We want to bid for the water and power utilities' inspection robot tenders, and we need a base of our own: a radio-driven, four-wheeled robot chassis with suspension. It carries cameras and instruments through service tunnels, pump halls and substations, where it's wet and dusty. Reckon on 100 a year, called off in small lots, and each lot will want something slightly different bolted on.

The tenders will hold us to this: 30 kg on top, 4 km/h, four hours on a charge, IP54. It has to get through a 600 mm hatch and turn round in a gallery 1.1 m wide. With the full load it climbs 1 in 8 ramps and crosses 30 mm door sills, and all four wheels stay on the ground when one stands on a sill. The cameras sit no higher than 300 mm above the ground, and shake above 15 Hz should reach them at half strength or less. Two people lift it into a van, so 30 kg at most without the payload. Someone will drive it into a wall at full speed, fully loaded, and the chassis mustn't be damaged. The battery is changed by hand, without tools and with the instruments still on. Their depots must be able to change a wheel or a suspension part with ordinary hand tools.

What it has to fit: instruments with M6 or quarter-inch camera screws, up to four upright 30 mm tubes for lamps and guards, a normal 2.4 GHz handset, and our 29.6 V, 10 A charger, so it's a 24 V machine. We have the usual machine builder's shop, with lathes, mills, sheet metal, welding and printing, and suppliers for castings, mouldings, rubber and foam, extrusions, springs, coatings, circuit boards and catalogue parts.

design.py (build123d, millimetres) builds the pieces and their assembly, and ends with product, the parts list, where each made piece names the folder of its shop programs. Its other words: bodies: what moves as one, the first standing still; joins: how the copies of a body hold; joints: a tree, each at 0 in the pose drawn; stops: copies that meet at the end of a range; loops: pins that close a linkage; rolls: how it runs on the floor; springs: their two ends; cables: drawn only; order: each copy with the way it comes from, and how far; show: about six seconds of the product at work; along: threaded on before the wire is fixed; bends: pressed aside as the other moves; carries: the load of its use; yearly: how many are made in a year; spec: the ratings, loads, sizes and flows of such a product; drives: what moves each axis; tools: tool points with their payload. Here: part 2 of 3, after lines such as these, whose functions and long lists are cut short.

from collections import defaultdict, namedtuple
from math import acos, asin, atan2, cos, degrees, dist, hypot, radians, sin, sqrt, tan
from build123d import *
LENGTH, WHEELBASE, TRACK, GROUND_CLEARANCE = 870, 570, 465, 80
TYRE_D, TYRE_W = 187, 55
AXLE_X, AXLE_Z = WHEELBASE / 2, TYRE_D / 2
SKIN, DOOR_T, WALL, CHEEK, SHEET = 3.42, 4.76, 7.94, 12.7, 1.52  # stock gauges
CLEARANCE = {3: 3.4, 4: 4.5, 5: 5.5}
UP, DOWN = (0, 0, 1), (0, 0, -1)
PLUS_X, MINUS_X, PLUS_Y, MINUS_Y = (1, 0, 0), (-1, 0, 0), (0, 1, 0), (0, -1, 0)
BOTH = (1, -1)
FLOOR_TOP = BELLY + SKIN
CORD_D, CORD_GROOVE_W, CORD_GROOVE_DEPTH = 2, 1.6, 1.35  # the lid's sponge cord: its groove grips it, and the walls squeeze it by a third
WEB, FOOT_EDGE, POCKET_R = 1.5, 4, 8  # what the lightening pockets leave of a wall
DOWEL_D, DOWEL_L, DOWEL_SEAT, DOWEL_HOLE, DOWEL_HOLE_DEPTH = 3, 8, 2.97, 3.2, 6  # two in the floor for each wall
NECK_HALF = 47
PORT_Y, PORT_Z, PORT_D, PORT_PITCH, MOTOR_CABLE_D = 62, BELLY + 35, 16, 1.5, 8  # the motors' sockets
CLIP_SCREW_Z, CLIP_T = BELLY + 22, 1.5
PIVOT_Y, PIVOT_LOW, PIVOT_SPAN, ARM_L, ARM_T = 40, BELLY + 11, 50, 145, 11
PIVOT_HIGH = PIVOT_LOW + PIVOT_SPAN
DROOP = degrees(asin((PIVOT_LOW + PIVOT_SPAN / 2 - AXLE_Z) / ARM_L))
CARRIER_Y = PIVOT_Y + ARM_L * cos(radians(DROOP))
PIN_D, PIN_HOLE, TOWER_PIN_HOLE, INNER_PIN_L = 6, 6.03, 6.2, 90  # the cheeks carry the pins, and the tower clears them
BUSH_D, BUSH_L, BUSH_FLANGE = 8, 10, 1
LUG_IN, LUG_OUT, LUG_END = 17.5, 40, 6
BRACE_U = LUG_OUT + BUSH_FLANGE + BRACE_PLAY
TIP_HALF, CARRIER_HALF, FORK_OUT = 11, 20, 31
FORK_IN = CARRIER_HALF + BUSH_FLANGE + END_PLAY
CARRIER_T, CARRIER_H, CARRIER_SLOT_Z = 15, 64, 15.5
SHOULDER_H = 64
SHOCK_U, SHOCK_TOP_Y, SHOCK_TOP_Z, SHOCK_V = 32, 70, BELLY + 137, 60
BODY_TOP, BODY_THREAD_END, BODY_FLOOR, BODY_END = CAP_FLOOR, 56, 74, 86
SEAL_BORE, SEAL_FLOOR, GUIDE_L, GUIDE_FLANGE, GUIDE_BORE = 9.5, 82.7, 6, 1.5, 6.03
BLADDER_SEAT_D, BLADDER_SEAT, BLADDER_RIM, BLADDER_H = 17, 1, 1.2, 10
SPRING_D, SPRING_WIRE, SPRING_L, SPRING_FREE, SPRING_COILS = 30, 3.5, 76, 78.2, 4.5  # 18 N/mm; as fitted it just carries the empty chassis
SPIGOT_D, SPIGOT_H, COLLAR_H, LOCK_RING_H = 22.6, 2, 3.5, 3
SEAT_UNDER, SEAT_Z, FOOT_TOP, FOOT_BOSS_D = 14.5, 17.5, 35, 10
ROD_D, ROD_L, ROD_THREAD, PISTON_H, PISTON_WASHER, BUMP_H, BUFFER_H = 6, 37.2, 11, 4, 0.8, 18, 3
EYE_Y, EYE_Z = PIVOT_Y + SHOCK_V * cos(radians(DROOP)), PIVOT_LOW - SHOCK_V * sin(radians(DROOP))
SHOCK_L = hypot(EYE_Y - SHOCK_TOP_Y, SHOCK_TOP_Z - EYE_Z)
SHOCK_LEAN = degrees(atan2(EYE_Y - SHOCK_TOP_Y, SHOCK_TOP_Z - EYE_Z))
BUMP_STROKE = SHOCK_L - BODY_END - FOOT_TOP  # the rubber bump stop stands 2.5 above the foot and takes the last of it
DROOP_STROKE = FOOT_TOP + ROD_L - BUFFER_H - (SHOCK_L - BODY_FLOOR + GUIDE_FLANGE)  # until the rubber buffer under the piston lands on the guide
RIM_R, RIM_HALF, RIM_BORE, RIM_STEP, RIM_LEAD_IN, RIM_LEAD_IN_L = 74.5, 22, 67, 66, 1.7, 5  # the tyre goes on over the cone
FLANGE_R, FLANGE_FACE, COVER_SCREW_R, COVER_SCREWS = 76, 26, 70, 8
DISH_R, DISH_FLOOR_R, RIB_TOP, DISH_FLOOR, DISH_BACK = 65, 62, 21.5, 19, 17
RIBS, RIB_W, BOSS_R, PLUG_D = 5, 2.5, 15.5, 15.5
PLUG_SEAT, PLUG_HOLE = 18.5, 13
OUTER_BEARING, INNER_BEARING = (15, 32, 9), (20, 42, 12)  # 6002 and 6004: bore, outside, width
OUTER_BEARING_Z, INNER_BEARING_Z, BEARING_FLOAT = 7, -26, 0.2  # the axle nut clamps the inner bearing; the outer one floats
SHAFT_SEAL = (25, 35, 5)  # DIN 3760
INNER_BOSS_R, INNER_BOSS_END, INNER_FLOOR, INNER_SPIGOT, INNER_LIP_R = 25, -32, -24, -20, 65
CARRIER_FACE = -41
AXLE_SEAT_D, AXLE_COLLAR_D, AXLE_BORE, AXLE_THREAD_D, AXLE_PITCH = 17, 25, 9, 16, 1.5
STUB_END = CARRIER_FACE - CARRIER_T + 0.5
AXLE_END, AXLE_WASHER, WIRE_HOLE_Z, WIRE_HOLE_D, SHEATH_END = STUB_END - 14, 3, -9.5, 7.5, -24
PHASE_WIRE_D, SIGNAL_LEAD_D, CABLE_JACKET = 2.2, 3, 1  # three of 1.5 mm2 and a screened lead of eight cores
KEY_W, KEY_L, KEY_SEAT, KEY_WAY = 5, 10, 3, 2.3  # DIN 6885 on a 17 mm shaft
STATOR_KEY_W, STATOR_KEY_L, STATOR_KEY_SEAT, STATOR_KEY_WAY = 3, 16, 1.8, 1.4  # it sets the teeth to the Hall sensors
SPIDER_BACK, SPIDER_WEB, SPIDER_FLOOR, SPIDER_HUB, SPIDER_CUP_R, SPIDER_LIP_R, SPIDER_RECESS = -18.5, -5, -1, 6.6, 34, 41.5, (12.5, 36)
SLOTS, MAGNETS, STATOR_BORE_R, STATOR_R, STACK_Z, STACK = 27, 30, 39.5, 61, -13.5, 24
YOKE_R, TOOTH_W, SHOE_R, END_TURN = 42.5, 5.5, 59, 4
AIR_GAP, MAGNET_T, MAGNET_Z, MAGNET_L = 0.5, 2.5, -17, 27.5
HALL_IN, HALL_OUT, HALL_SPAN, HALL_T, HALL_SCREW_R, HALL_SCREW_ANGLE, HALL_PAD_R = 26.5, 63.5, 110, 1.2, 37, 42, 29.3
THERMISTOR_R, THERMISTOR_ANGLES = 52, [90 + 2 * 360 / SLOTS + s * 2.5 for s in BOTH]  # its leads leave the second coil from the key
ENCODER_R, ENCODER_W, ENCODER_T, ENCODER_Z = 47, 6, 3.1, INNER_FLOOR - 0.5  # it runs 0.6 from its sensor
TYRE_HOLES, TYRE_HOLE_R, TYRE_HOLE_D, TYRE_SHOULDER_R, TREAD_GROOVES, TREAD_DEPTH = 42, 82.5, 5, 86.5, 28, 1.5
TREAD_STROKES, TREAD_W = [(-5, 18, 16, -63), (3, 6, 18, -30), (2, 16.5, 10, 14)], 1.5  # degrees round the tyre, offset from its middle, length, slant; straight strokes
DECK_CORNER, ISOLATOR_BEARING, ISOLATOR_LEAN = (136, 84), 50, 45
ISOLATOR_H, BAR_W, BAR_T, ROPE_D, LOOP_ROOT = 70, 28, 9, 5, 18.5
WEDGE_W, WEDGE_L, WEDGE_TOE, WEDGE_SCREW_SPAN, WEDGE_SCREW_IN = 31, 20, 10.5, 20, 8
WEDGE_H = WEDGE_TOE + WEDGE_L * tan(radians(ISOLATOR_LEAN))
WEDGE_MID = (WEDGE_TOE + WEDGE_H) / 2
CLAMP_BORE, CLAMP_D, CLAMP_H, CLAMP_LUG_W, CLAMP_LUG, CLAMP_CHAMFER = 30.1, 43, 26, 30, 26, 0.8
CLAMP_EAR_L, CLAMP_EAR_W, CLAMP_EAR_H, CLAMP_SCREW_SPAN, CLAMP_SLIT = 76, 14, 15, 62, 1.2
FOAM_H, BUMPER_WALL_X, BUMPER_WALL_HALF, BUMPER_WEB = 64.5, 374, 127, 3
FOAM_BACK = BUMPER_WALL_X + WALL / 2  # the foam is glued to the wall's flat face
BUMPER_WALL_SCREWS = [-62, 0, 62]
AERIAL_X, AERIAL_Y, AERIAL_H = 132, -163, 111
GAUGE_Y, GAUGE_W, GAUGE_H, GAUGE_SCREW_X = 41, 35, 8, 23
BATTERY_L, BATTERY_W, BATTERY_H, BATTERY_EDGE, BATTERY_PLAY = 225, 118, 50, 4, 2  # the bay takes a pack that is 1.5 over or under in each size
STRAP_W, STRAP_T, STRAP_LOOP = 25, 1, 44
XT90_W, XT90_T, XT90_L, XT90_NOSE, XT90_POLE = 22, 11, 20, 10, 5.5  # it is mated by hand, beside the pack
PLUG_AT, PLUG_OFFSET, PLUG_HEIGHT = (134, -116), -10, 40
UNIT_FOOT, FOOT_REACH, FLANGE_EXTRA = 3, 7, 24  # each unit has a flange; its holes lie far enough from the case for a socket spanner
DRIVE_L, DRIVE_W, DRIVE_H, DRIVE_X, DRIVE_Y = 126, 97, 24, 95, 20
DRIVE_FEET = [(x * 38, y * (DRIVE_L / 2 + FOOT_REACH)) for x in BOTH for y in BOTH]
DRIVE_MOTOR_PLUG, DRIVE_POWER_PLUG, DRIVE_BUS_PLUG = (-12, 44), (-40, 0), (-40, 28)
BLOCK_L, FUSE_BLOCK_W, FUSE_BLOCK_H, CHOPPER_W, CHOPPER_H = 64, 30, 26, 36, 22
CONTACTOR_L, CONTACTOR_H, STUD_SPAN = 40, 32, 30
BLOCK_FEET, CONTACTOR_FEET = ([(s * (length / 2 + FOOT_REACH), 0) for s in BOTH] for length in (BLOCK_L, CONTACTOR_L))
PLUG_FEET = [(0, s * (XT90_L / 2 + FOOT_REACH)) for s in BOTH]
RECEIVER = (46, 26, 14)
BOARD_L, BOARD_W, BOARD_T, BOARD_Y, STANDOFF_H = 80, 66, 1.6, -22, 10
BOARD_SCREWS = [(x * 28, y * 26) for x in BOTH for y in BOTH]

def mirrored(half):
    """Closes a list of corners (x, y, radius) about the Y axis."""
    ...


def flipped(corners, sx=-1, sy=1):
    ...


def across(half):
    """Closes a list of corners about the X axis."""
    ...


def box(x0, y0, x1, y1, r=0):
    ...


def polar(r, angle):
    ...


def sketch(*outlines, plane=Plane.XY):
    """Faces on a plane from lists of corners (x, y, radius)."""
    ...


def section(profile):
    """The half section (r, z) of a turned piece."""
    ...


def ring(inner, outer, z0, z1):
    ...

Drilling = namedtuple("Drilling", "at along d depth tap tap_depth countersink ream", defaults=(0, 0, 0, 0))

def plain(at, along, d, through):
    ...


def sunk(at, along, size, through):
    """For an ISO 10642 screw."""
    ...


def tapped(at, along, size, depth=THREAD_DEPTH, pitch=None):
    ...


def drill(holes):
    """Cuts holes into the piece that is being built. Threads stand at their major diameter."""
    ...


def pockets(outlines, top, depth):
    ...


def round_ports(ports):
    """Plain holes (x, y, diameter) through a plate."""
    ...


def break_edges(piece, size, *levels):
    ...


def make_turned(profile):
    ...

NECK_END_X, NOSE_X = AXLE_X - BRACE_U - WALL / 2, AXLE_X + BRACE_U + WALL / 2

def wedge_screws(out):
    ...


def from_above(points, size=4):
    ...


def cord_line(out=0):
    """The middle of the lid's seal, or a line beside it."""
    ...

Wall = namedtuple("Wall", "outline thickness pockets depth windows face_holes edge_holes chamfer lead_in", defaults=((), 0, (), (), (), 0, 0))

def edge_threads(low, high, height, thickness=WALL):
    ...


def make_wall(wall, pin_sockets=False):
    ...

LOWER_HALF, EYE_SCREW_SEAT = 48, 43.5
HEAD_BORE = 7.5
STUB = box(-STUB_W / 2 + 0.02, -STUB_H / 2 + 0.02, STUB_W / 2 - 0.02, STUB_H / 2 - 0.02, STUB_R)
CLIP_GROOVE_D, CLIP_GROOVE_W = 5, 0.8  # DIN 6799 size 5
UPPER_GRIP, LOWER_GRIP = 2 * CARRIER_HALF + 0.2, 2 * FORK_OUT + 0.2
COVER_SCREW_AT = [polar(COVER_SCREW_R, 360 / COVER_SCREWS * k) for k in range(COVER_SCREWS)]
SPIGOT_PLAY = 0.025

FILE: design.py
OUTER_SEAT_R, INNER_SEAT_R = OUTER_BEARING[1] / 2 - 0.01, INNER_BEARING[1] / 2 - 0.01  # N7, as the outer rings turn with the wheel; retaining compound holds them when warm
OUTER_SEAT_END = OUTER_BEARING_Z + OUTER_BEARING[2]
OUTER_COVER_PROFILE = [(OUTER_BEARING[1] / 2 + 0.5, OUTER_BEARING_Z), (19.5, OUTER_BEARING_Z), (20, OUTER_BEARING_Z + 0.5), (20, DISH_BACK), (RIM_STEP - 0.5, DISH_BACK),
                       (RIM_STEP - SPIGOT_PLAY, DISH_BACK + 0.5), (RIM_STEP - SPIGOT_PLAY, RIM_HALF), (FLANGE_R, RIM_HALF), (FLANGE_R, FLANGE_FACE - 0.5), (FLANGE_R - 0.5, FLANGE_FACE),
                       (DISH_R, FLANGE_FACE), (DISH_FLOOR_R, RIB_TOP), (PLUG_D / 2, RIB_TOP), (PLUG_D / 2, PLUG_SEAT), (PLUG_HOLE / 2, PLUG_SEAT), (PLUG_HOLE / 2, OUTER_SEAT_END + 1),
                       (13, OUTER_SEAT_END + 1), (13, OUTER_SEAT_END), (OUTER_SEAT_R, OUTER_SEAT_END), (OUTER_SEAT_R, OUTER_BEARING_Z + 0.5)]
OUTER_COVER_HOLES = [sunk((x, y, FLANGE_FACE), DOWN, 3, FLANGE_FACE - RIM_HALF) for x, y in COVER_SCREW_AT]


def dish_sector():
    """The field between two ribs."""
    with BuildSketch() as field:
        Circle(DISH_FLOOR_R - 0.3)
        Circle(BOSS_R, mode=Mode.SUBTRACT)
        apex = Vector(*polar(RIB_W / 2 / sin(radians(180 / RIBS)), 180 / RIBS))
        Polygon(apex, apex + Vector(2 * DISH_R, 0), apex + Vector(*polar(2 * DISH_R, 360 / RIBS)), align=None, mode=Mode.INTERSECT)
        fillet(field.vertices(), 2.5)
    return field.sketch


def make_outer_cover():
    with BuildPart() as cover:
        revolve(section(OUTER_COVER_PROFILE))
        field = dish_sector()
        with BuildSketch(Plane.XY.offset(DISH_FLOOR)):
            with PolarLocations(0, RIBS):
                add(field)
        extrude(amount=RIB_TOP - DISH_FLOOR, mode=Mode.SUBTRACT)
        drill(OUTER_COVER_HOLES)
    return cover.part


INNER_SEAT_END = INNER_BEARING_Z + INNER_BEARING[2]
INNER_COVER_PROFILE = [(INNER_BEARING[1] / 2 + 0.5, INNER_SEAT_END), (INNER_BOSS_R - 0.5, INNER_SEAT_END), (INNER_BOSS_R, INNER_SEAT_END - 0.5), (INNER_BOSS_R, INNER_SPIGOT),
                       (RIM_BORE - 0.5, INNER_SPIGOT), (RIM_BORE - SPIGOT_PLAY, INNER_SPIGOT - 0.5), (RIM_BORE - SPIGOT_PLAY, -RIM_HALF), (FLANGE_R, -RIM_HALF),
                       (FLANGE_R, -FLANGE_FACE + 0.5), (FLANGE_R - 0.5, -FLANGE_FACE), (INNER_BOSS_R + 3, -FLANGE_FACE), (INNER_BOSS_R - 3, INNER_BOSS_END),
                       (SHAFT_SEAL[1] / 2 + 0.5, INNER_BOSS_END), (SHAFT_SEAL[1] / 2, INNER_BOSS_END + 0.5), (SHAFT_SEAL[1] / 2, INNER_BEARING_Z),
                       (INNER_SEAT_R, INNER_BEARING_Z), (INNER_SEAT_R, INNER_SEAT_END - 0.5)]
INNER_COVER_HOLES = [sunk((x, y, -FLANGE_FACE), UP, 3, FLANGE_FACE - RIM_HALF) for x, y in COVER_SCREW_AT]
INNER_RECESS, ENCODER_SEAT = (INNER_BOSS_R + 0.5, INNER_LIP_R), (ENCODER_R - ENCODER_W / 2 - 0.05, ENCODER_R + ENCODER_W / 2 + 0.05)


def make_inner_cover():
    with BuildPart() as cover:
        revolve(section(INNER_COVER_PROFILE))
        for (inner, outer), floor in ((INNER_RECESS, INNER_FLOOR), (ENCODER_SEAT, ENCODER_Z)):
            revolve(section(ring(2 * inner, 2 * outer, floor, INNER_SPIGOT)), mode=Mode.SUBTRACT)
        drill(INNER_COVER_HOLES)
    return cover.part


PLUG_R, PLUG_H = PLUG_D / 2 - 0.04, 3.2
PLUG_PROFILE = [(0, 0), (PLUG_R - 0.3, 0), (PLUG_R, 0.3), (PLUG_R, PLUG_H - 0.3), (PLUG_R - 0.3, PLUG_H), (0, PLUG_H)]


def make_hub_plug():
    return make_turned(PLUG_PROFILE)


AXLE_RELIEF, AXLE_RELIEF_D, AXLE_BORE_END, AXLE_SHOULDER = 2.5, 13.7, WIRE_HOLE_Z + 1.5, OUTER_BEARING_Z - BEARING_FLOAT
AXLE_PROFILE = [(0, OUTER_SEAT_END), (OUTER_BEARING[0] / 2 - 0.5, OUTER_SEAT_END), (OUTER_BEARING[0] / 2, OUTER_SEAT_END - 0.5), (OUTER_BEARING[0] / 2, AXLE_SHOULDER),
                (AXLE_SEAT_D / 2 - 0.2, AXLE_SHOULDER), (AXLE_SEAT_D / 2 + 0.025, AXLE_SHOULDER - 0.8), (AXLE_SEAT_D / 2 + 0.025, SPIDER_WEB), (AXLE_COLLAR_D / 2, SPIDER_WEB),
                (AXLE_COLLAR_D / 2, INNER_SEAT_END), (INNER_BEARING[0] / 2, INNER_SEAT_END), (INNER_BEARING[0] / 2, STUB_END + 0.5), (INNER_BEARING[0] / 2 - 0.5, STUB_END),
                (AXLE_RELIEF_D / 2, STUB_END), (AXLE_RELIEF_D / 2, STUB_END - AXLE_RELIEF), (AXLE_THREAD_D / 2, STUB_END - AXLE_RELIEF), (AXLE_THREAD_D / 2, AXLE_END + 0.8),
                (AXLE_THREAD_D / 2 - 0.8, AXLE_END), (0, AXLE_END)]
AXLE_HOLES = [Drilling((0, 0, AXLE_END), UP, AXLE_BORE, AXLE_BORE_END - AXLE_END), plain((0, AXLE_COLLAR_D / 2, WIRE_HOLE_Z), MINUS_Y, WIRE_HOLE_D, AXLE_COLLAR_D)]
STUB_ROOT = CARRIER_FACE + 0.5
KEY_Z = SPIDER_WEB + 0.5 + KEY_L / 2
KEY_FLOOR, KEYSEAT_W = AXLE_SEAT_D / 2 - KEY_SEAT, KEY_W - 0.03  # P9


def make_axle():
    with BuildPart() as axle:
        revolve(section(AXLE_PROFILE))
        with BuildSketch(Plane.XY.offset(STUB_END)):
            Circle(AXLE_COLLAR_D / 2)
            add(sketch(STUB), mode=Mode.SUBTRACT)
        extrude(amount=STUB_ROOT - STUB_END, mode=Mode.SUBTRACT)
        with BuildSketch(Plane((0, -KEY_FLOOR, KEY_Z), UP, MINUS_Y)):
            SlotOverall(KEY_L, KEYSEAT_W)
        extrude(amount=KEY_W, mode=Mode.SUBTRACT)
        drill(AXLE_HOLES)
    return axle.part


SEAL_SLEEVE_PROFILE = [(INNER_BEARING[0] / 2 + 0.02, CARRIER_FACE), (SHAFT_SEAL[0] / 2, CARRIER_FACE), (SHAFT_SEAL[0] / 2, INNER_BEARING_Z - 1), (SHAFT_SEAL[0] / 2 - 0.4, INNER_BEARING_Z),
                       (INNER_BEARING[0] / 2 + 0.32, INNER_BEARING_Z), (INNER_BEARING[0] / 2 + 0.02, INNER_BEARING_Z - 0.3)]


def make_seal_sleeve():
    return make_turned(SEAL_SLEEVE_PROFILE)


STACK_END = STACK_Z + STACK
STATOR_SEAT_R = STATOR_BORE_R + 0.04
SPIDER_PROFILE = [(AXLE_SEAT_D / 2 + 0.5, SPIDER_WEB), (SPIDER_CUP_R, SPIDER_WEB), (SPIDER_CUP_R, SPIDER_BACK), (SPIDER_LIP_R, SPIDER_BACK), (SPIDER_LIP_R, STACK_Z),
                  (STATOR_SEAT_R, STACK_Z), (STATOR_SEAT_R, SPIDER_HUB - 1), (STATOR_BORE_R - 0.4, SPIDER_HUB), (AXLE_SEAT_D / 2, SPIDER_HUB), (AXLE_SEAT_D / 2, SPIDER_WEB + 0.5)]
SPIDER_WINDOW_R = 23
HALL_SCREWS = [polar(HALL_SCREW_R, 90 + s * HALL_SCREW_ANGLE) for s in BOTH]
SPIDER_WINDOWS = [plain((*polar(SPIDER_WINDOW_R, 90 + 60 * k), SPIDER_FLOOR), DOWN, 16, SPIDER_FLOOR - SPIDER_WEB) for k in range(6)]
SPIDER_THREADS = [tapped((x, y, SPIDER_BACK), UP, 3, 5.6) for x, y in HALL_SCREWS]
STATOR_KEY_Z, STATOR_KEY_FLOOR, STATOR_KEYSEAT_W = SPIDER_HUB - 1.5 - STATOR_KEY_L / 2, STATOR_BORE_R - STATOR_KEY_SEAT, STATOR_KEY_W - 0.03  # P9


def make_stator_spider():
    with BuildPart() as spider:
        revolve(section(SPIDER_PROFILE))
        revolve(section(ring(*[2 * r for r in SPIDER_RECESS], SPIDER_FLOOR, SPIDER_HUB)), mode=Mode.SUBTRACT)
        drill([*SPIDER_WINDOWS, *SPIDER_THREADS])
        pockets([box(-KEY_W / 2, 0, KEY_W / 2, -AXLE_SEAT_D / 2 - KEY_WAY)], SPIDER_HUB, SPIDER_HUB - SPIDER_WEB)
        with BuildSketch(Plane((0, STATOR_KEY_FLOOR, STATOR_KEY_Z), UP, PLUS_Y)):
            SlotOverall(STATOR_KEY_L, STATOR_KEYSEAT_W)
        extrude(amount=STATOR_KEY_W, mode=Mode.SUBTRACT)
    return spider.part


def make_stator():
    with BuildPart() as stator:
        with BuildSketch(Plane.XY.offset(STACK_Z)):
            Circle(STATOR_R)
            Circle(SHOE_R, mode=Mode.SUBTRACT)
            with PolarLocations(SHOE_R + 1, SLOTS, 180 / SLOTS):
                Rectangle(4, 2.2, mode=Mode.SUBTRACT)
            Circle(YOKE_R)
            with PolarLocations((YOKE_R + SHOE_R) / 2, SLOTS):
                Rectangle(SHOE_R - YOKE_R + 1, TOOTH_W)
            Circle(STATOR_BORE_R, mode=Mode.SUBTRACT)
            with Locations((STATOR_BORE_R, 0)):  # the keyway lies under the first tooth
                Rectangle(2 * STATOR_KEY_WAY, STATOR_KEY_W, mode=Mode.SUBTRACT)
        extrude(amount=STACK)
    return stator.part


def make_winding():
    with BuildPart() as coil:
        for r, width in ((YOKE_R + 1, 9.6), (SHOE_R - 1, 12.8)):
            with BuildSketch(Plane((r, 0, STACK_Z + STACK / 2), PLUS_Y, PLUS_X)):
                RectangleRounded(width, STACK + 2 * END_TURN, 4)
        loft()
        with Locations((SHOE_R, 0, STACK_Z + STACK / 2)):
            Box(SHOE_R, TOOTH_W, STACK, mode=Mode.SUBTRACT)
    with BuildPart() as winding:
        revolve(section(ring(2 * YOKE_R - 2, 2 * YOKE_R + 7, STACK_END + 1.5, STACK_END + END_TURN + 1)))  # the phase links
        with PolarLocations(0, SLOTS):
            add(coil.part)
    return winding.part


def make_magnet_ring():
    with BuildPart() as rotor:
        with BuildSketch(Plane.XY.offset(MAGNET_Z)):
            Circle(RIM_BORE - 0.03)
            Circle(STATOR_R + AIR_GAP, mode=Mode.SUBTRACT)
            with PolarLocations(STATOR_R + AIR_GAP, MAGNETS):
                Rectangle(2 * MAGNET_T, 1, mode=Mode.SUBTRACT)
        extrude(amount=MAGNET_L)
    return rotor.part


def make_hall_board():
    with BuildPart() as board:
        with BuildSketch():
            Circle(HALL_OUT)
            Circle(HALL_IN, mode=Mode.SUBTRACT)
            Polygon((0, 0), polar(4 * HALL_OUT, 90 - HALL_SPAN / 2), polar(4 * HALL_OUT, 90 + HALL_SPAN / 2), align=None, mode=Mode.INTERSECT)
            with Locations(*HALL_SCREWS):
                Circle(1.6, mode=Mode.SUBTRACT)
        extrude(amount=HALL_T)
    return board.part


def tread_places(turn, offset):
    """Planes that touch the crown, on one shoulder: X runs round the tyre, Y across it."""
    drop = AXLE_Z - TYRE_SHOULDER_R
    crown = ((TYRE_W / 2) ** 2 + drop ** 2) / (2 * drop)
    stagger = 0.5 if offset < 0 else 0
    return [Rot(0, 0, turn + (k + stagger) * 360 / TREAD_GROOVES) * Pos(AXLE_Z - crown) * Rot(0, -degrees(asin(offset / crown)), 0) * Plane.YZ.offset(crown).location
            for k in range(TREAD_GROOVES)]


def make_tyre():  # it is sold with a bore of 145, and is drawn as it sits, stretched onto the rim
    half, bead, lip = TYRE_W / 2, RIM_HALF + 0.3, FLANGE_R + 0.3
    side = [(RIM_R - 0.4, bead - 1), (RIM_R + 0.6, bead), (lip, bead), (lip, half - 1), (lip + 1, half)]
    with BuildPart() as tyre:
        with BuildSketch(Plane.XZ):
            with BuildLine():
                Polyline((TYRE_SHOULDER_R, -half), *[(r, -z) for r, z in reversed(side)], *side, (TYRE_SHOULDER_R, half))
                ThreePointArc((TYRE_SHOULDER_R, half), (AXLE_Z, 0), (TYRE_SHOULDER_R, -half))
            make_face()
        revolve()
        with PolarLocations(TYRE_HOLE_R, TYRE_HOLES):
            Hole(TYRE_HOLE_D / 2)
        for turn, offset, length, slant in TREAD_STROKES:
            with Locations(*[at * Rot(0, 0, s * slant) for s in BOTH for at in tread_places(turn, s * offset)]):
                Box(length, TREAD_W, 2 * TREAD_DEPTH, mode=Mode.SUBTRACT)
    return tyre.part


# ---------------------------------------------------------------- deck, wedges, clamps and bumpers
DECK_EDGE = [(DECK_CORNER[0] + s * WEDGE_W / 2 * sin(radians(ISOLATOR_BEARING)), DECK_CORNER[1] - s * WEDGE_W / 2 * cos(radians(ISOLATOR_BEARING)), 0.5) for s in BOTH]
DECK_QUARTER = [(141, 66, 3), *DECK_EDGE, (118, 90, 3), (64, 90, 5), (43, 107, 5)]
DECK_OUTLINE = mirrored([*reversed(flipped(DECK_QUARTER, 1, -1)), *DECK_QUARTER])
DECK_GRID = [(10, 70), (10, 90), (30, 50), (30, 90), (50, 50), (50, 70), (70, 50), (70, 70), (100, 20), (120, 20), (102, 52), (124, 58), (108, 73)]
DECK_PORTS = [  # 6.6 passes M6 and 1/4-20 camera screws
    *[(sx * x, sy * y, 6.6) for sx in BOTH for sy in BOTH for x, y in DECK_GRID], (0, 0, 6.6),
    *[(s * x, s * y, d) for s in BOTH for x, y, d in ((100, 0, 6.6), (120, 0, 6.6), (30, 70, 6.6), (-30, 66, 4.5), (64, 30, 4.5))],
    *[(*polar(42, 90 * k + turn), 5.5) for k in range(4) for turn in (0, 25)], *[(*polar(40, 45 + 90 * k), 4.5) for k in range(4)]]
DECK_SMALL_HOLES = [plain((sx * 16, sy * 16, SKIN), DOWN, 2.5, SKIN) for sx in BOTH for sy in BOTH]
DECK_SCREWS = from_above(wedge_screws(WEDGE_SCREW_IN - WEDGE_L))


def make_payload_deck():
    with BuildPart() as deck:
        extrude(sketch(DECK_OUTLINE), SKIN)
        round_ports(DECK_PORTS)
        drill([*DECK_SMALL_HOLES, *DECK_SCREWS])
    return deck.part


# The wedge is drawn on its side: X from its back toward its toe, Y up from its base.
WEDGE_OUTLINE = [(0, 0, 0), (WEDGE_L, 0, 0), (WEDGE_L, WEDGE_TOE, 0), (0, WEDGE_H, 0.5)]
WEDGE_AXIS = (*polar(1, 90 - ISOLATOR_LEAN), 0)
WEDGE_FACE = (WEDGE_L / 2, WEDGE_MID, 0)
WEDGE_GRIP, WEDGE_HEAD_BORE = 8, 9.5
WEDGE_THREADS = [tapped((WEDGE_SCREW_IN, 0, s * WEDGE_SCREW_SPAN / 2), PLUS_Y, 4) for s in BOTH]
WEDGE_HOLE = plain(WEDGE_FACE, tuple(-v for v in WEDGE_AXIS), CLEARANCE[5], WEDGE_GRIP)


def make_isolator_wedge():
    with BuildPart() as wedge:
        extrude(sketch(WEDGE_OUTLINE), WEDGE_W / 2, both=True)
        with BuildSketch(Plane(WEDGE_FACE, z_dir=WEDGE_HOLE.along).offset(WEDGE_GRIP)):
            Circle(WEDGE_HEAD_BORE / 2)
        extrude(amount=WEDGE_L, mode=Mode.SUBTRACT)
        drill([*WEDGE_THREADS, WEDGE_HOLE])
    return wedge.part


CLAMP_SCREW_Y, CLAMP_SCREW_Z, CLAMP_SEAT = -20.5, 21, 10.5
CLAMP_CUT_Z, CLAMP_CUT_Y = CLAMP_EAR_H, -CLAMP_EAR_W / 2
CLAMP_EAR_SINK = 4.4
CLAMP_HOLES = [plain((s * CLAMP_SCREW_SPAN / 2, 0, CLAMP_EAR_H - CLAMP_EAR_SINK), DOWN, CLEARANCE[4], CLAMP_EAR_H - CLAMP_EAR_SINK) for s in BOTH]
CLAMP_CROSS = [tapped((0, CLAMP_SCREW_Y, CLAMP_SCREW_Z), MINUS_X, 4, CLAMP_LUG_W / 2 + 1.5), plain((CLAMP_LUG_W / 2, CLAMP_SCREW_Y, CLAMP_SCREW_Z), MINUS_X, CLEARANCE[4], CLAMP_LUG_W / 2 - 1.2)]


def clamp_outline(ears):
    with BuildSketch() as shape:
        Circle(CLAMP_D / 2)
        with Locations((0, -CLAMP_LUG / 2)):
            RectangleRounded(CLAMP_LUG_W, CLAMP_LUG, 1)
        if ears:
            RectangleRounded(CLAMP_EAR_L, CLAMP_EAR_W, 3)
        fillet([v for v in shape.vertices() if abs(hypot(v.X, v.Y) - CLAMP_D / 2) < 1e-3 and abs(v.Y) > 1], 3.3)
    return shape.sketch


def make_tube_clamp():
    with BuildPart() as clamp:
        extrude(clamp_outline(ears=True), CLAMP_EAR_H)
        extrude(clamp_outline(ears=False), CLAMP_H)
        Hole(CLAMP_BORE / 2)
        break_edges(clamp, CLAMP_CHAMFER, CLAMP_H)
        pockets([box(-CLAMP_SLIT / 2, -CLAMP_LUG - 1, CLAMP_SLIT / 2, 0)], CLAMP_H, CLAMP_H)
        pockets([box(-CLAMP_D, -CLAMP_LUG - 1, CLAMP_D, CLAMP_CUT_Y)], CLAMP_CUT_Z + CLAMP_SLIT, CLAMP_SLIT)
        with Locations(*[(s * CLAMP_SCREW_SPAN / 2, 0, CLAMP_EAR_H) for s in BOTH]):
            Hole(HEAD_BORE / 2, CLAMP_EAR_SINK)
        with Locations(Plane((CLAMP_LUG_W / 2 + 1, CLAMP_SCREW_Y, CLAMP_SCREW_Z), z_dir=PLUS_X)):
            with Locations((0, 0, CLAMP_SEAT - CLAMP_LUG_W / 2 - 1)):
                Cylinder(HEAD_BORE / 2, CLAMP_LUG_W / 2, align=(Align.CENTER, Align.CENTER, Align.MIN), mode=Mode.SUBTRACT)
        drill([*CLAMP_HOLES, *CLAMP_CROSS])
    return clamp.part


NOSE = LENGTH / 2
FRONT_FOAM = across([(FOAM_BACK, BUMPER_WALL_HALF, 1), (395, 144, 3), (421, 144, 3), (NOSE + 6.5, 0, 640)])
REAR_FOAM = across([(FOAM_BACK, BUMPER_WALL_HALF, 1), (425, BUMPER_WALL_HALF, 2), (425, 97, 10), (NOSE, 87, 3)])
BUMPER_PLATE = across([(306, 18, 3), (312, 27, 3), (322, 27, 3), (348, 82, 3), (384, 80, 1)])
BUMPER_SCREWS = from_above([*[(BUMPER_WALL_X, y) for y in BUMPER_WALL_SCREWS], (NOSE_X, 0)])
BUMPER_WALL = Wall(box(-BUMPER_WALL_HALF, 0, BUMPER_WALL_HALF, SHOULDER_H, 3), WALL,
                   [box(x0, 6, x1, SHOULDER_H - 6, POCKET_R) for x0, x1 in ((-119, -70), (-54, -8), (8, 54), (70, 119))], WALL - BUMPER_WEB,
                   edge_holes=edge_threads(BUMPER_WALL_SCREWS, BUMPER_WALL_SCREWS, SHOULDER_H))  # its pockets face the hull


def make_foam(outline):
    with BuildPart() as foam:
        extrude(sketch(outline), FOAM_H)
    return foam.part


def make_front_bumper():
    return make_foam(FRONT_FOAM)


def make_rear_bumper():
    return make_foam(REAR_FOAM)


def make_bumper_plate():
    with BuildPart() as plate:
        extrude(sketch(BUMPER_PLATE), SKIN)
        drill(BUMPER_SCREWS)
    return plate.part


def make_bumper_wall():
    return make_wall(BUMPER_WALL)


def make_controller_board():
    with BuildPart() as board:
        with BuildSketch():
            Rectangle(BOARD_L, BOARD_W)
            with Locations(*BOARD_SCREWS):
                Circle(1.6, mode=Mode.SUBTRACT)
        extrude(amount=BOARD_T)
    return board.part


# ---------------------------------------------------------------- bought parts
STANDING = (Align.CENTER, Align.CENTER, Align.MIN)
HANGING = (Align.CENTER, Align.CENTER, Align.MAX)


def make_screw(kind, d, length):
    shank = [(0, -length), (0.39 * d, -length), (d / 2, 0.11 * d - length)]
    head, top = {"sunk": ([(d / 2, -0.62 * d), (1.12 * d, 0)], 0), "cap": ([(d / 2, 0), (0.75 * d + 0.5, 0), (0.75 * d + 0.5, 0.9 * d), (0.65 * d + 0.5, d)], d),
                 "button": ([(d / 2, 0), (0.95 * d, 0), (0.95 * d, 0.1 * d), (0.7 * d, 0.4 * d), (0.39 * d, 0.55 * d)], 0.55 * d)}[kind]
    key = {"cap": d - 1}.get(kind, (d + 1) / 2)
    with BuildPart() as screw:
        revolve(section([*shank, *head, (0, top)]))
        with BuildSketch(Plane.XY.offset(top)):
            RegularPolygon(key / 2, 6, major_radius=False)
        extrude(amount=-0.4 * d, mode=Mode.SUBTRACT)
    return screw.part


def make_nut(d, flats, height, collar=0):
    with BuildPart() as nut:
        with BuildSketch():
            RegularPolygon(flats / 2, 6, major_radius=False)
        extrude(amount=height)
        if collar:
            Cylinder(0.47 * flats, height + collar, align=STANDING)
        Hole(d / 2)
    return nut.part


def make_bearing_ring(bearing, inner):
    bore, outside, width = bearing
    split = bore + 0.32 * (outside - bore)
    return make_turned(ring(bore, split, 0, width) if inner else ring(split + 0.6, outside, 0, width))


def make_e_clip():
    with BuildPart() as clip:
        revolve(section(ring(CLIP_GROOVE_D, 11, 0, 0.7)))
        pockets([box(0, -2.05, 6, 2.05)], 0.7, 0.7)
    return clip.part


def make_o_ring(bore, cord):
    with BuildPart() as seal:
        Torus((bore + cord) / 2, cord / 2)
    return seal.part


def make_lid_seal():
    line = sketch(cord_line()).wire()
    with BuildPart() as seal:
        with BuildSketch(Plane(line @ 0, z_dir=line % 0)):
            Circle(CORD_D / 2)
        sweep(path=line)
    return seal.part


def make_shaft_seal():
    bore, outside, width = SHAFT_SEAL[0], SHAFT_SEAL[1] + 0.25, SHAFT_SEAL[2]  # with the standard's allowance for pressing in
    return make_turned([(outside / 2, 0), (outside / 2, width), (outside / 2 - 1.2, width), (outside / 2 - 1.2, 1.2), (bore / 2 + 1.6, 1.2), (bore / 2 + 1.4, width - 0.5),
                        (bore / 2 - 0.15, width - 1.3), (bore / 2 + 0.5, 0)])


def make_bush():
    return make_turned([(PIN_D / 2 + 0.02, BUSH_FLANGE), (6, BUSH_FLANGE), (6, 0), (BUSH_D / 2 + 0.025, 0), (BUSH_D / 2 + 0.025, BUSH_FLANGE - BUSH_L), (PIN_D / 2 + 0.02, BUSH_FLANGE - BUSH_L)])


def make_hinge_pin():
    r = PIN_D / 2 - 0.01  # f7
    return make_turned([(0, 0), (r - 0.5, 0), (r, 1.2), (r, INNER_PIN_L - 1.2), (r - 0.5, INNER_PIN_L), (0, INNER_PIN_L)])


def make_dowel():
    r = DOWEL_D / 2
    return make_turned([(0, 0), (r - 0.3, 0), (r, 0.3), (r, DOWEL_L - 0.3), (r - 0.3, DOWEL_L), (0, DOWEL_L)])


def make_grommet(hole, bore):
    r = hole / 2 + 0.05
    return make_turned([(bore / 2, 0.8), (r + 0.6, 0.8), (r + 0.6, 0), (r, 0), (r, -5), (bore / 2, -5)])


def make_key(width, length):
    with BuildPart() as key:
        with BuildSketch():
            SlotOverall(length, width)
        extrude(amount=width)
    return key.part


PORT_L, NOSE_D, NOSE_ROOT, NOSE_END, PLUG_GRIP, PLUG_END = 7.9, 12, 4, 12, 30, 46
MOTOR_PLUG_D = 14  # it passes the axle's nut, washer and carrier


def make_motor_socket():
    with BuildPart() as socket:
        revolve(section([(0, -PORT_L), (PORT_D / 2, -PORT_L), (PORT_D / 2, 0), (NOSE_D / 2, 0), (NOSE_D / 2, NOSE_END), (0, NOSE_END)]))
        with BuildSketch():
            RegularPolygon(10, 6, major_radius=False)
        extrude(amount=NOSE_ROOT - 1)
    return socket.part


def make_motor_plug():
    r = MOTOR_CABLE_D / 2
    return make_turned([(0, NOSE_END), (NOSE_D / 2, NOSE_END), (NOSE_D / 2, NOSE_ROOT), (MOTOR_PLUG_D / 2, NOSE_ROOT), (MOTOR_PLUG_D / 2, 17), (6.5, 18), (6.5, 36), (5, PLUG_END),
                        (r, PLUG_END), (r, PLUG_GRIP), (0, PLUG_GRIP)])


def make_cable_clip():
    """Its foot lies on z = 0; the eye stands off from it along Z."""
    eye = (PORT_Z - CLIP_SCREW_Z, PORT_Y - NECK_HALF)
    with BuildPart() as clip:
        with BuildSketch(Plane.YZ):
            add(sketch([(-4.5, 0), (eye[0] + 1, 0), (eye[0] + 1, eye[1]), (eye[0] - 1, eye[1]), (eye[0] - 1, CLIP_T), (-4.5, CLIP_T)]))
            with Locations(eye):
                Circle(MOTOR_CABLE_D / 2 + CLIP_T)
                Circle(MOTOR_CABLE_D / 2, mode=Mode.SUBTRACT)
        extrude(amount=3.9, both=True)
        Hole(2.15)
    return clip.part


def make_thumb_screw():
    with BuildPart() as screw:
        revolve(section([(0, -12), (2, -12), (2, 0), (4.5, 0), (4.5, 4), (6.5, 4), (6.5, 13), (5.5, 14), (0, 14)]))
        with BuildSketch(Plane.XY.offset(4)):
            with PolarLocations(6.7, 18):
                Circle(0.6)
        extrude(amount=10, mode=Mode.SUBTRACT)
    return screw.part


LOOP_R = (ISOLATOR_H - BAR_T) / 2
LOOP_END, LOOP_SPLAY = 8, 42


def make_isolator_bar():
    """Its mounting face is z = 0."""
    with BuildPart() as bar:
        with BuildSketch():
            RectangleRounded(BAR_W + 3, BAR_W, 6)
        extrude(amount=BAR_T)
        Hole(2.5)
        for turn in loop_turns():
            with BuildSketch(Plane((*polar(LOOP_END, turn), BAR_T / 2), z_dir=(*polar(1, turn), 0))):
                Circle(ROPE_D / 2)
            extrude(amount=BAR_W, mode=Mode.SUBTRACT)
    return bar.part


def loop_turns():
    return [LOOP_SPLAY, 180 - LOOP_SPLAY, 180 + LOOP_SPLAY, -LOOP_SPLAY]


def make_rope_loop():
    low, high = BAR_T / 2, ISOLATOR_H - BAR_T / 2
    with BuildPart() as loop:
        with BuildLine(Plane.XZ):
            Line((LOOP_END, low), (LOOP_ROOT, low))
            ThreePointArc((LOOP_ROOT, low), (LOOP_ROOT + LOOP_R, ISOLATOR_H / 2), (LOOP_ROOT, high))
            Line((LOOP_ROOT, high), (LOOP_END, high))
        with BuildSketch(Plane((LOOP_END, 0, low), z_dir=PLUS_X)):
            Circle(ROPE_D / 2)
        sweep()
    return loop.part


def make_aerial():
    return make_turned([(0, 7.5), (3.175, 7.5), (3.175, 2), (4.7, 2), (4.7, 10), (4.3, 10.5), (4.3, 11.5), (4.8, 12), (4.8, 46), (4.5, 47), (4, AERIAL_H, 3.5), (0, AERIAL_H)])


def make_aerial_socket():
    with BuildPart() as socket:
        revolve(section([(0, -12), (1.8, -12), (1.8, -8), (3.175, -8), (3.175, 7.5), (0, 7.5)]))
        with BuildSketch():
            RegularPolygon(4.5, 6, major_radius=False)
        extrude(amount=2)
    return socket.part


def make_power_button():
    return make_turned([(0, -32), (9, -32), (9, -16), (11, -16), (11, 0), (12, 0), (12, 6), (13.5, 6), (13.5, 10), (12.5, 11), (10, 11), (10, 7), (0, 7)])


def make_gauge_button():
    return make_turned([(0, -22), (6.5, -22), (6.5, -12), (8, -12), (8, 0), (9, 0), (9, 1), (8, 1.8), (6.1, 1.8), (6.1, 0), (0, 0)])

def make_capped_socket():
    with BuildPart() as socket:
        revolve(section([(0, -16), (4.5, -16), (4.5, -10), (6, -10), (6, 0), (9, 0), (9, 1.5), (7.5, 1.5), (7.5, 2.5), (8.5, 2.5), (8.5, 5.5), (7.5, 6.5), (0, 6.5)]))
        with Locations((11, 0, 3)):
            Box(7, 6, 1.5, align=STANDING)
        with Locations((14, 0, 3)):
            Box(1.5, 6, 5, align=STANDING)
    return socket.part


def make_charge_gauge():
    with BuildPart() as gauge:
        Box(2 * GAUGE_SCREW_X + 8, 16, 8, align=HANGING)
        extrude(sketch(box(-GAUGE_W / 2, -GAUGE_H / 2, GAUGE_W / 2, GAUGE_H / 2, 1)), SKIN + 0.3)
        with Locations(*[(s * GAUGE_SCREW_X, 0, 0) for s in BOTH]):
            Hole(1.5, 6.5)
    return gauge.part


def mounting_flange(length, width, feet):
    Box(length, width, UNIT_FOOT, align=STANDING)
    with Locations(*feet):
        Hole(CLEARANCE[4] / 2)


def make_battery():
    with BuildPart() as battery:
        Box(BATTERY_L, BATTERY_W, BATTERY_H, align=STANDING)
        fillet(battery.edges(), BATTERY_EDGE)
    return battery.part


def make_pull_strap():
    """A sewn band round the pack; its loop lies folded behind the door."""
    with BuildPart() as strap:
        with BuildSketch(Plane.YZ.shift_origin((0, 0, BATTERY_H / 2))):
            RectangleRounded(BATTERY_W + 2 * STRAP_T, BATTERY_H + 2 * STRAP_T, BATTERY_EDGE + STRAP_T)
            with Locations((-BATTERY_W / 2 - 1.8 * STRAP_T, 0)):
                SlotOverall(STRAP_LOOP, 3.4 * STRAP_T, rotation=90)
                SlotOverall(STRAP_LOOP - 2 * STRAP_T, 1.4 * STRAP_T, rotation=90, mode=Mode.SUBTRACT)
            RectangleRounded(BATTERY_W, BATTERY_H, BATTERY_EDGE, mode=Mode.SUBTRACT)
        extrude(amount=STRAP_W / 2, both=True)
    return strap.part


def xt90_nose(wall):
    """Two cut corners key it."""
    x, y = XT90_W / 2 - wall, XT90_T / 2 - wall
    return across([(-x, y, 0), (x - 2.5, y, 0), (x, y - 2.5, 0)])


PLUG_MOUTH = Plane((PLUG_OFFSET, -XT90_L / 2, PLUG_HEIGHT), UP, PLUS_Y)


def make_battery_plug():
    """It stands on the floor beside the pack, and faces the door."""
    with BuildPart() as plug:
        mounting_flange(-2 * PLUG_OFFSET, XT90_L + FLANGE_EXTRA, PLUG_FEET)
        with Locations((PLUG_OFFSET / 2, 0)):
            Box(-PLUG_OFFSET, XT90_L, PLUG_HEIGHT, align=STANDING)
        with BuildSketch(PLUG_MOUTH):
            Rectangle(XT90_W + 2, XT90_T + 2)
        extrude(amount=XT90_L)
        extrude(sketch(xt90_nose(1.2), plane=PLUG_MOUTH), XT90_NOSE + 0.5, dir=PLUS_Y, mode=Mode.SUBTRACT)
    return plug.part


def make_pack_connector():
    """On the pack's lead. Its tab reaches forward to the door."""
    with BuildPart() as connector:
        extrude(sketch(xt90_nose(1.18)), XT90_NOSE, dir=UP)
        break_edges(connector, 0.8, XT90_NOSE)
        Box(XT90_W, XT90_T, XT90_L, align=HANGING)
        with Locations((0, XT90_T / 2 - 0.75, 0)):
            Box(16, 1.5, XT90_L + 32, align=HANGING)
        with Locations(Plane((0, 0, -XT90_L - 24), z_dir=PLUS_Y)):
            Hole(5.5)
    return connector.part


def make_servo_drive():
    with BuildPart() as drive:
        mounting_flange(DRIVE_W, DRIVE_L + FLANGE_EXTRA, DRIVE_FEET)
        Box(DRIVE_W, DRIVE_L, DRIVE_H, align=STANDING)
        with Locations(*[(x, 0, DRIVE_H) for x in (12, 20, 28, 36)]):
            Box(4, DRIVE_L, 8, mode=Mode.SUBTRACT)
        with Locations(*[(DRIVE_MOTOR_PLUG[0], s * DRIVE_MOTOR_PLUG[1], DRIVE_H) for s in BOTH]):
            Box(14, 36, 14, align=STANDING)
        with Locations((*DRIVE_POWER_PLUG, DRIVE_H)):
            Box(14, 22, 14, align=STANDING)
        with Locations(*[(DRIVE_BUS_PLUG[0], s * DRIVE_BUS_PLUG[1], DRIVE_H) for s in BOTH]):
            Box(8, 12, 8, align=STANDING)
    return drive.part


def make_contactor():
    with BuildPart() as contactor:
        Box(CONTACTOR_L, 32, CONTACTOR_H - 6, align=STANDING)
        fillet(contactor.edges().filter_by(Axis.Z), 4)
        mounting_flange(CONTACTOR_L + FLANGE_EXTRA, 16, CONTACTOR_FEET)
        with Locations(*[(s * STUD_SPAN / 2, 0) for s in BOTH]):
            Cylinder(4, CONTACTOR_H + 3, align=STANDING)
    return contactor.part


def make_fuse_block():
    with BuildPart() as block:
        mounting_flange(BLOCK_L + FLANGE_EXTRA, FUSE_BLOCK_W, BLOCK_FEET)
        Box(BLOCK_L, FUSE_BLOCK_W, FUSE_BLOCK_H, align=STANDING)
        for x, length, width in ((14, 29, 9), (-10, 11, 4), (-24, 11, 4)):  # one maxi and two mini blade fuses
            with Locations((x, -FUSE_BLOCK_W / 2, 16)):
                Box(length, 10, width)
    return block.part


def make_brake_chopper():
    with BuildPart() as chopper:
        mounting_flange(BLOCK_L + FLANGE_EXTRA, CHOPPER_W, BLOCK_FEET)
        Box(BLOCK_L, CHOPPER_W, CHOPPER_H, align=STANDING)
        with Locations(*[(0, y, CHOPPER_H) for y in (-4, 4, 12)]):
            Box(BLOCK_L, 4, 8, mode=Mode.SUBTRACT)
    return chopper.part


def make_receiver():
    with BuildPart() as receiver:
        Box(*RECEIVER, align=HANGING)
        fillet(receiver.edges().filter_by(Axis.Z), 3)
    return receiver.part


# ---------------------------------------------------------------- where each copy stands, and the order in which they go together
PLACES, BODIES, JOINS = defaultdict(list), defaultdict(list, frame=[]), []
JOINTS, LOOPS, STOPS, SPRINGS, BENDS, DRIVES, CABLES, ROLLING = [], [], [], [], [], [], [], []
WORLD, FLIP = Location(), Rot(180, 0, 0)


def copy(piece, at, body="frame"):
    PLACES[piece].append(at)
    BODIES[body].append(name := f"{piece}-{len(PLACES[piece])}")
    return name


def join(a, b, how):
    JOINS.append([a, b, how])


def point(frame, at=(0, 0, 0)):
    return [round(v, 4) for v in (frame * Pos(*at)).position]


def way(frame, along):
    return [round(v, 6) for v in (frame * Pos(*along)).position - frame.position]


def facing(at, z_dir, x_dir=None):
    return Plane(origin=at, x_dir=x_dir, z_dir=z_dir).location


def put(names, frame=None, side=None, travel=60):
    step = {"put": [names] if isinstance(names, str) else list(names)}
    return step if frame is None else step | {"from": way(frame, side), "travel": travel}


def group(name, steps, frame, side, travel):
    return [{"group": name, "steps": steps}, put("@" + name, frame, side, travel)]


def screws(piece, frame, holes, body="frame", travel=30):
    """A screw in each of these holes, all from one side."""
    out = -Vector(holes[0].along)
    return put([copy(piece, frame * facing(hole.at, out), body) for hole in holes], frame, tuple(out), travel)


def cable(d, finish, *through):
    CABLES.append({"d": d, "finish": finish, "through": [list(stop) for stop in through]})


def fixed(at, along):
    return "frame", list(at), list(along)


def arm_angle(stroke):
    """How far the wishbones turn when the shocks shorten by this much."""
    reach = hypot(SHOCK_TOP_Y - PIVOT_Y, SHOCK_TOP_Z - PIVOT_LOW)
    opening = lambda length: degrees(acos((reach ** 2 + SHOCK_V ** 2 - length ** 2) / (2 * reach * SHOCK_V)))
    return round(opening(SHOCK_L) - opening(SHOCK_L - stroke), 2)


ARM_RANGE = [arm_angle(-DROOP_STROKE), arm_angle(BUMP_STROKE)]  # 0 is the empty ride height; with the payload it rests at a third of the stroke


def hinge(name, on, moves, frame, axis=PLUS_X, **more):
    JOINTS.append({"name": name, "type": "hinge", "on": on, "moves": moves, "at": point(frame), "axis": way(frame, axis), **more})


def hub_motor(name, hub, turn):
    """The motor wheel, built round its rim. Returns its steps."""
    still, wheel, spun = f"{name} carrier", f"{name} wheel", hub * Rot(0, 0, turn)
    rim, magnets, tyre = (copy(piece, spun, wheel) for piece in ("Rim", "Magnet ring", "Tyre"))
    outer, inner = copy("Outer cover", spun, wheel), copy("Inner cover", spun, wheel)
    plug = copy("Hub plug", spun * Pos(0, 0, PLUG_SEAT), wheel)
    seal = copy("Shaft seal", spun * Pos(0, 0, INNER_BOSS_END + 0.5), wheel)
    encoder = copy("Encoder ring", spun * Pos(0, 0, ENCODER_Z), wheel)
    axle, spider, sleeve = (copy(piece, hub, still) for piece in ("Axle", "Stator spider", "Seal sleeve"))
    stator, winding = (copy(piece, hub * Rot(0, 0, 90), still) for piece in ("Stator", "Winding"))
    stator_key = copy("Stator key", hub * facing((0, STATOR_KEY_FLOOR, STATOR_KEY_Z), PLUS_Y, UP), still)
    key = copy("Key", hub * facing((0, -KEY_FLOOR, KEY_Z), MINUS_Y, UP), still)
    hall_place = hub * Pos(0, 0, SPIDER_BACK) * Rot(0, 180, 0)
    hall = copy("Hall board", hall_place, still)
    bearings = [[copy(f"Bearing {size} outer ring", hub * Pos(0, 0, z), wheel), copy(f"Bearing {size} inner ring", hub * Pos(0, 0, z), still)]
                for size, z in (("6002", OUTER_BEARING_Z), ("6004", INNER_BEARING_Z))]
    for a, b in ((tyre, rim), (seal, inner), (spider, axle), (stator, spider), (key, axle), (stator_key, spider), (bearings[0][0], outer), (bearings[1][0], inner)):
        join(a, b, "press")
    for a, b in ((magnets, rim), (encoder, inner), (plug, outer)):
        join(a, b, "glue")
    for cover in (outer, inner):
        join(cover, rim, "glue")  # a sealant that stays soft; the screws hold the covers
    hinge(wheel, still, wheel, hub, way(hub.inverse(), PLUS_Y))
    # 1.1 N m/A: 8 N m takes 7.3 A and leaves 40 W in the copper; 13 N m takes the kit's 12 A, 288 W at full speed
    DRIVES.append({"joint": wheel, "by": [stator, magnets], "rated": 8, "peak": 13, "speed": 680, "brake": False})  # the motors brake and park; switched off, it can be pushed
    ROLLING.append([wheel, tyre])
    stop = lambda at, along: (still, point(hub, at), way(hub, along))
    exit_z = WIRE_HOLE_Z + 1
    for d, angle, colour in ((SIGNAL_LEAD_D, 45, "grey"), (PHASE_WIRE_D, 145, "yellow"), (PHASE_WIRE_D, 225, "green"), (PHASE_WIRE_D, 305, "blue")):
        x, y = polar((MOTOR_CABLE_D - d) / 2 - CABLE_JACKET, angle)
        s, bend = 1 if y > 0 else -1, 3 * d + 0.1
        out_of_axle = [stop((x, y, SHEATH_END), UP), stop((x, y, exit_z - bend), UP), *[stop((x, far, exit_z), (0, s, 0)) for far in (y + s * bend, s * AXLE_COLLAR_D / 2)]]
        to_winding = [stop((x, s * SPIDER_WINDOW_R, 2), UP), *[stop((x, s * far, STACK_END + 3), (0, s, 0)) for far in (SPIDER_WINDOW_R + 11, YOKE_R - 1)]]
        to_board = [stop((x, HALL_PAD_R - (exit_z - SPIDER_BACK), exit_z), PLUS_Y), stop((x, HALL_PAD_R, SPIDER_BACK), DOWN)]
        cable(d, f"{colour} plastic", *out_of_axle, *(to_winding if d == PHASE_WIRE_D else to_board))
    for angle in THERMISTOR_ANGLES:
        cable(0.8, "white plastic", *[stop((*polar(THERMISTOR_R, angle), z), DOWN) for z in (STACK_Z - END_TURN, SPIDER_BACK)])
    grommets = [*[copy("Lead bush", hub * facing((0, s * AXLE_COLLAR_D / 2, WIRE_HOLE_Z), (0, s, 0)), still) for s in BOTH], copy("Cable bush", hub * facing((0, 0, AXLE_END), DOWN), still)]
    for grommet in grommets:
        join(grommet, axle, "press")
    hall_screws = [copy("Button screw M3x6", hall_place * Pos(x, y, HALL_T), still) for x, y in HALL_SCREWS]
    return [put(rim), put(magnets, hub, DOWN), put(tyre, hub, UP),
            *group(f"{name} outer cover", [put(outer), put(plug, hub, UP, 20), put(bearings[0], hub, DOWN, 20)], hub, UP, 40),
            screws("Countersunk screw M3x12", spun, OUTER_COVER_HOLES, wheel),
            *group(f"{name} stator", [put(axle), put(grommets[0], hub, PLUS_Y, 20), put([grommets[1], key], hub, MINUS_Y, 20), put(grommets[2], hub, DOWN, 20),
                                      put(spider, hub, UP, 45), put(stator_key, hub, PLUS_Y, 20), put([stator, winding], hub, UP, 45), put(hall, hub, DOWN),
                                      put(hall_screws, hub, DOWN)], hub, DOWN, 60),
            *group(f"{name} inner cover", [put(inner), put(encoder, hub, UP, 20), put(bearings[1], hub, UP, 20), put(seal, hub, DOWN, 20)], hub, DOWN, 70),
            screws("Countersunk screw M3x12", spun, INNER_COVER_HOLES, wheel), put(sleeve, hub, DOWN, 50)]


def shock(name, corner, side, arm):
    """One coil-over shock with its spacer and sleeve. Returns its steps, and the pairs that meet at full droop and full bump."""
    top = corner * Pos(side * SHOCK_U, SHOCK_TOP_Y, SHOCK_TOP_Z) * Rot(SHOCK_LEAN, 0, 0)
    low = top * Pos(0, 0, -SHOCK_L)
    case, plunger = f"{name} body", f"{name} rod"
    body, cap = copy("Shock body", top, case), copy("Shock cap", top, case)
    bladder = copy("Bladder", top * Pos(0, 0, -BODY_TOP - (BLADDER_SEAT + BLADDER_RIM) / 2), case)  # below it the body is full of silicone oil, 2500 cSt, which is no piece
    collar = copy("Preload collar", low * Pos(0, 0, SEAT_Z + SPRING_L), case)
    lock = copy("Lock ring", low * Pos(0, 0, SEAT_Z + SPRING_L + COLLAR_H), case)
    guide = copy("Rod guide", top * Pos(0, 0, -BODY_FLOOR), case)
    seal = copy("Rod seal", top * Pos(0, 0, 1.2 - SEAL_FLOOR), case)
    foot, rod = copy("Shock foot", low, plunger), copy("Shock rod", low * Pos(0, 0, FOOT_TOP), plunger)
    stack = low * Pos(0, 0, FOOT_TOP + ROD_L)
    under, piston, over, nut = (copy(piece, stack * Pos(0, 0, z), plunger) for piece, z in (
        ("Washer M4", 0), ("Shock piston", PISTON_WASHER), ("Washer M4", PISTON_WASHER + PISTON_H), ("Lock nut M4", 2 * PISTON_WASHER + PISTON_H)))
    buffer = copy("Rebound buffer", stack * Pos(0, 0, -BUFFER_H), plunger)
    bush = copy("Eye bush", low * Rot(0, 90, 0), plunger)
    bump = copy("Bump stop", low * Pos(0, 0, SEAT_Z + SPIGOT_H), plunger)
    spring = copy("Shock spring", low * Pos(0, 0, SEAT_Z), plunger)
    spacer = copy("Shock spacer", top * facing((side * (WALL / 2 - SHOCK_U), 0, 0), (side, 0, 0)))
    sleeve = copy("Eye sleeve", low * Rot(0, 90, 0), arm)
    for a, b in ((guide, body), (bump, foot), (bush, foot), (buffer, rod)):
        join(a, b, "press")
    BENDS.append([bump, body])
    hinge(f"{name} swing", "frame", case, top, range=[-0.4, 2.2])
    stroke, stops = [round(-DROOP_STROKE, 2), round(BUMP_STROKE, 2)], [[buffer, guide], [foot, body]]
    JOINTS.append({"name": f"{name} stroke", "type": "slide", "on": case, "moves": plunger, "at": point(top, (0, 0, -BODY_FLOOR)), "axis": way(top, UP), "range": stroke})
    STOPS.extend({"joint": f"{name} stroke", "at": at, "between": pair} for at, pair in zip(stroke, stops))
    LOOPS.append({"between": [plunger, arm], "at": point(low), "axis": way(low, PLUS_X)})
    SPRINGS.append({"copy": spring, "from": [plunger, point(low, (0, 0, SEAT_Z))], "to": [case, point(low, (0, 0, SEAT_Z + SPRING_L))]})
    # The foot is tightened while a collet holds the rod, and the piston's nut against the foot's cheeks; the spring goes on over the body, free of load
    steps = [put(body), put(seal, top, UP, 70), put(guide, top, UP, 70),
             *group(f"{name} foot", [put(rod), put(foot, top, DOWN, 20), put(bush, top, PLUS_X, 20), put(bump, top, UP, 70)], top, DOWN, 40),
             *[put(part, top, UP, 60) for part in (buffer, under, piston, over, nut)],
             put(spring, top, UP, 100), put(collar, top, UP, 30), put(lock, top, UP, 30), put(bladder, top, UP, 20), put(cap, top, UP, 20),
             put(sleeve, top, PLUS_X, 30), put(spacer, top, (-side, 0, 0), 30)]
    return group(name, steps, top, UP, 170), stops


def bushed_arm(name, piece, frame, outer_half, flange_in):
    arm = copy(piece, frame, name)
    steps = [put(arm)]
    for s in BOTH:
        for v, half, out in ((0, LUG_OUT, s), (ARM_L, outer_half, -s if flange_in else s)):
            bush = copy("Pivot bush", frame * facing((s * half, v, 0), (out, 0, 0)), name)
            join(bush, arm, "press")
            steps.append(put(bush, frame, (out, 0, 0), 20))
    return group(name, steps, frame, PLUS_Y, 60)


def wishbones(name, corner):
    lower, upper = (corner * Pos(0, PIVOT_Y, z) * Rot(-DROOP, 0, 0) for z in (PIVOT_LOW, PIVOT_HIGH))
    # The tyre's load moves it, and the shocks' springs bring it back; it droops over a hollow in the ground
    hinge(f"{name} suspension", "frame", f"{name} lower arm", lower, range=ARM_RANGE, holds_by="load")
    hinge(f"{name} upper arm", "frame", f"{name} upper arm", upper, range=ARM_RANGE)
    hinge(f"{name} carrier", f"{name} lower arm", f"{name} carrier", lower * Pos(0, ARM_L, 0), range=[-ARM_RANGE[1], -ARM_RANGE[0]])
    LOOPS.append({"between": [f"{name} upper arm", f"{name} carrier"], "at": point(upper, (0, ARM_L, 0)), "axis": way(upper, PLUS_X)})
    return [*bushed_arm(f"{name} lower arm", "Lower arm", lower, FORK_IN, True), *bushed_arm(f"{name} upper arm", "Upper arm", upper, TIP_HALF, False)]


def wheel_and_shocks(name, corner, turn):
    body, arm = f"{name} carrier", f"{name} lower arm"
    hub = corner * Pos(0, TRACK / 2, AXLE_Z) * Rot(-90, 0, 0)
    back = hub * Pos(0, 0, CARRIER_FACE - CARRIER_T)
    motor = hub_motor(name, hub, turn)
    motor += [put(copy("Wheel carrier", back * Rot(0, 0, 180), body), hub, DOWN), put(copy("Axle washer", back * FLIP, body), hub, DOWN, 30),
              put(copy("Axle nut", back * Pos(0, 0, -AXLE_WASHER) * FLIP, body), hub, DOWN, 30)]  # 50 N m, with threadlocker
    steps = group(f"{name} motor", motor, corner, PLUS_Y, 80)
    for piece, half, grip, z, holder in (("Lower pin", FORK_OUT, LOWER_GRIP, AXLE_Z - PIVOT_SPAN / 2, body), ("Upper pin", CARRIER_HALF, UPPER_GRIP, AXLE_Z + PIVOT_SPAN / 2, body)):
        pin = corner * facing((-grip / 2, CARRIER_Y, z), PLUS_X, PLUS_Y)
        steps += [put(copy(piece, pin, holder), pin, DOWN, 80), put(copy("E-clip", pin * Pos(0, 0, grip + 0.05), holder), pin, MINUS_X, 14)]
    for side, which in zip(BOTH, "AB"):
        built, stops = shock(f"{name} shock {which}", corner, side, arm)
        screw = copy("Cap screw M4x25", corner * facing((side * EYE_SCREW_SEAT, EYE_Y, EYE_Z), (side, 0, 0)), arm)
        steps += [*built, put(screw, corner, (side, 0, 0), 40)]
    STOPS.extend({"joint": f"{name} suspension", "at": at, "between": pair} for at, pair in zip(ARM_RANGE, stops))
    return steps


def bolt_and_nut(piece, frame, grip, washers=False):
    """An M5 bolt along the frame's Z through a pack of this thickness."""
    steps, half = [], grip / 2
    if washers:
        steps = [put(copy("Washer M5", frame * turn * Pos(0, 0, half)), frame * turn, UP, 20) for turn in (WORLD, FLIP)]
        half += 1
    return [*steps, put(copy(piece, frame * Pos(0, 0, half)), frame, UP, 100), put(copy("Lock nut M5", frame * FLIP * Pos(0, 0, half)), frame, DOWN, 20)]


def axle_place(turn):
    """Its X points to the bumper."""
    return Rot(0, 0, turn) * Pos(AXLE_X, 0, 0)


def upright(module, u, out):
    return module * facing((u, 0, FLOOR_TOP), (out, 0, 0), (0, out, 0))


def neck_end(turn):
    module = axle_place(turn)
    steps = [put(copy("Neck end", upright(module, -BRACE_U - WALL, 1)))]
    for s in BOTH:
        clip = module * facing((NECK_END_X - AXLE_X, s * NECK_HALF, CLIP_SCREW_Z), (0, s, 0), (-s, 0, 0))
        steps += [put(copy("Cable clip", clip), module, MINUS_X, 30), put(copy("Button screw M4x8", clip * Pos(0, 0, CLIP_T)), clip, UP, 12)]
    return group(f"neck end {turn}", steps, WORLD, UP, 80)
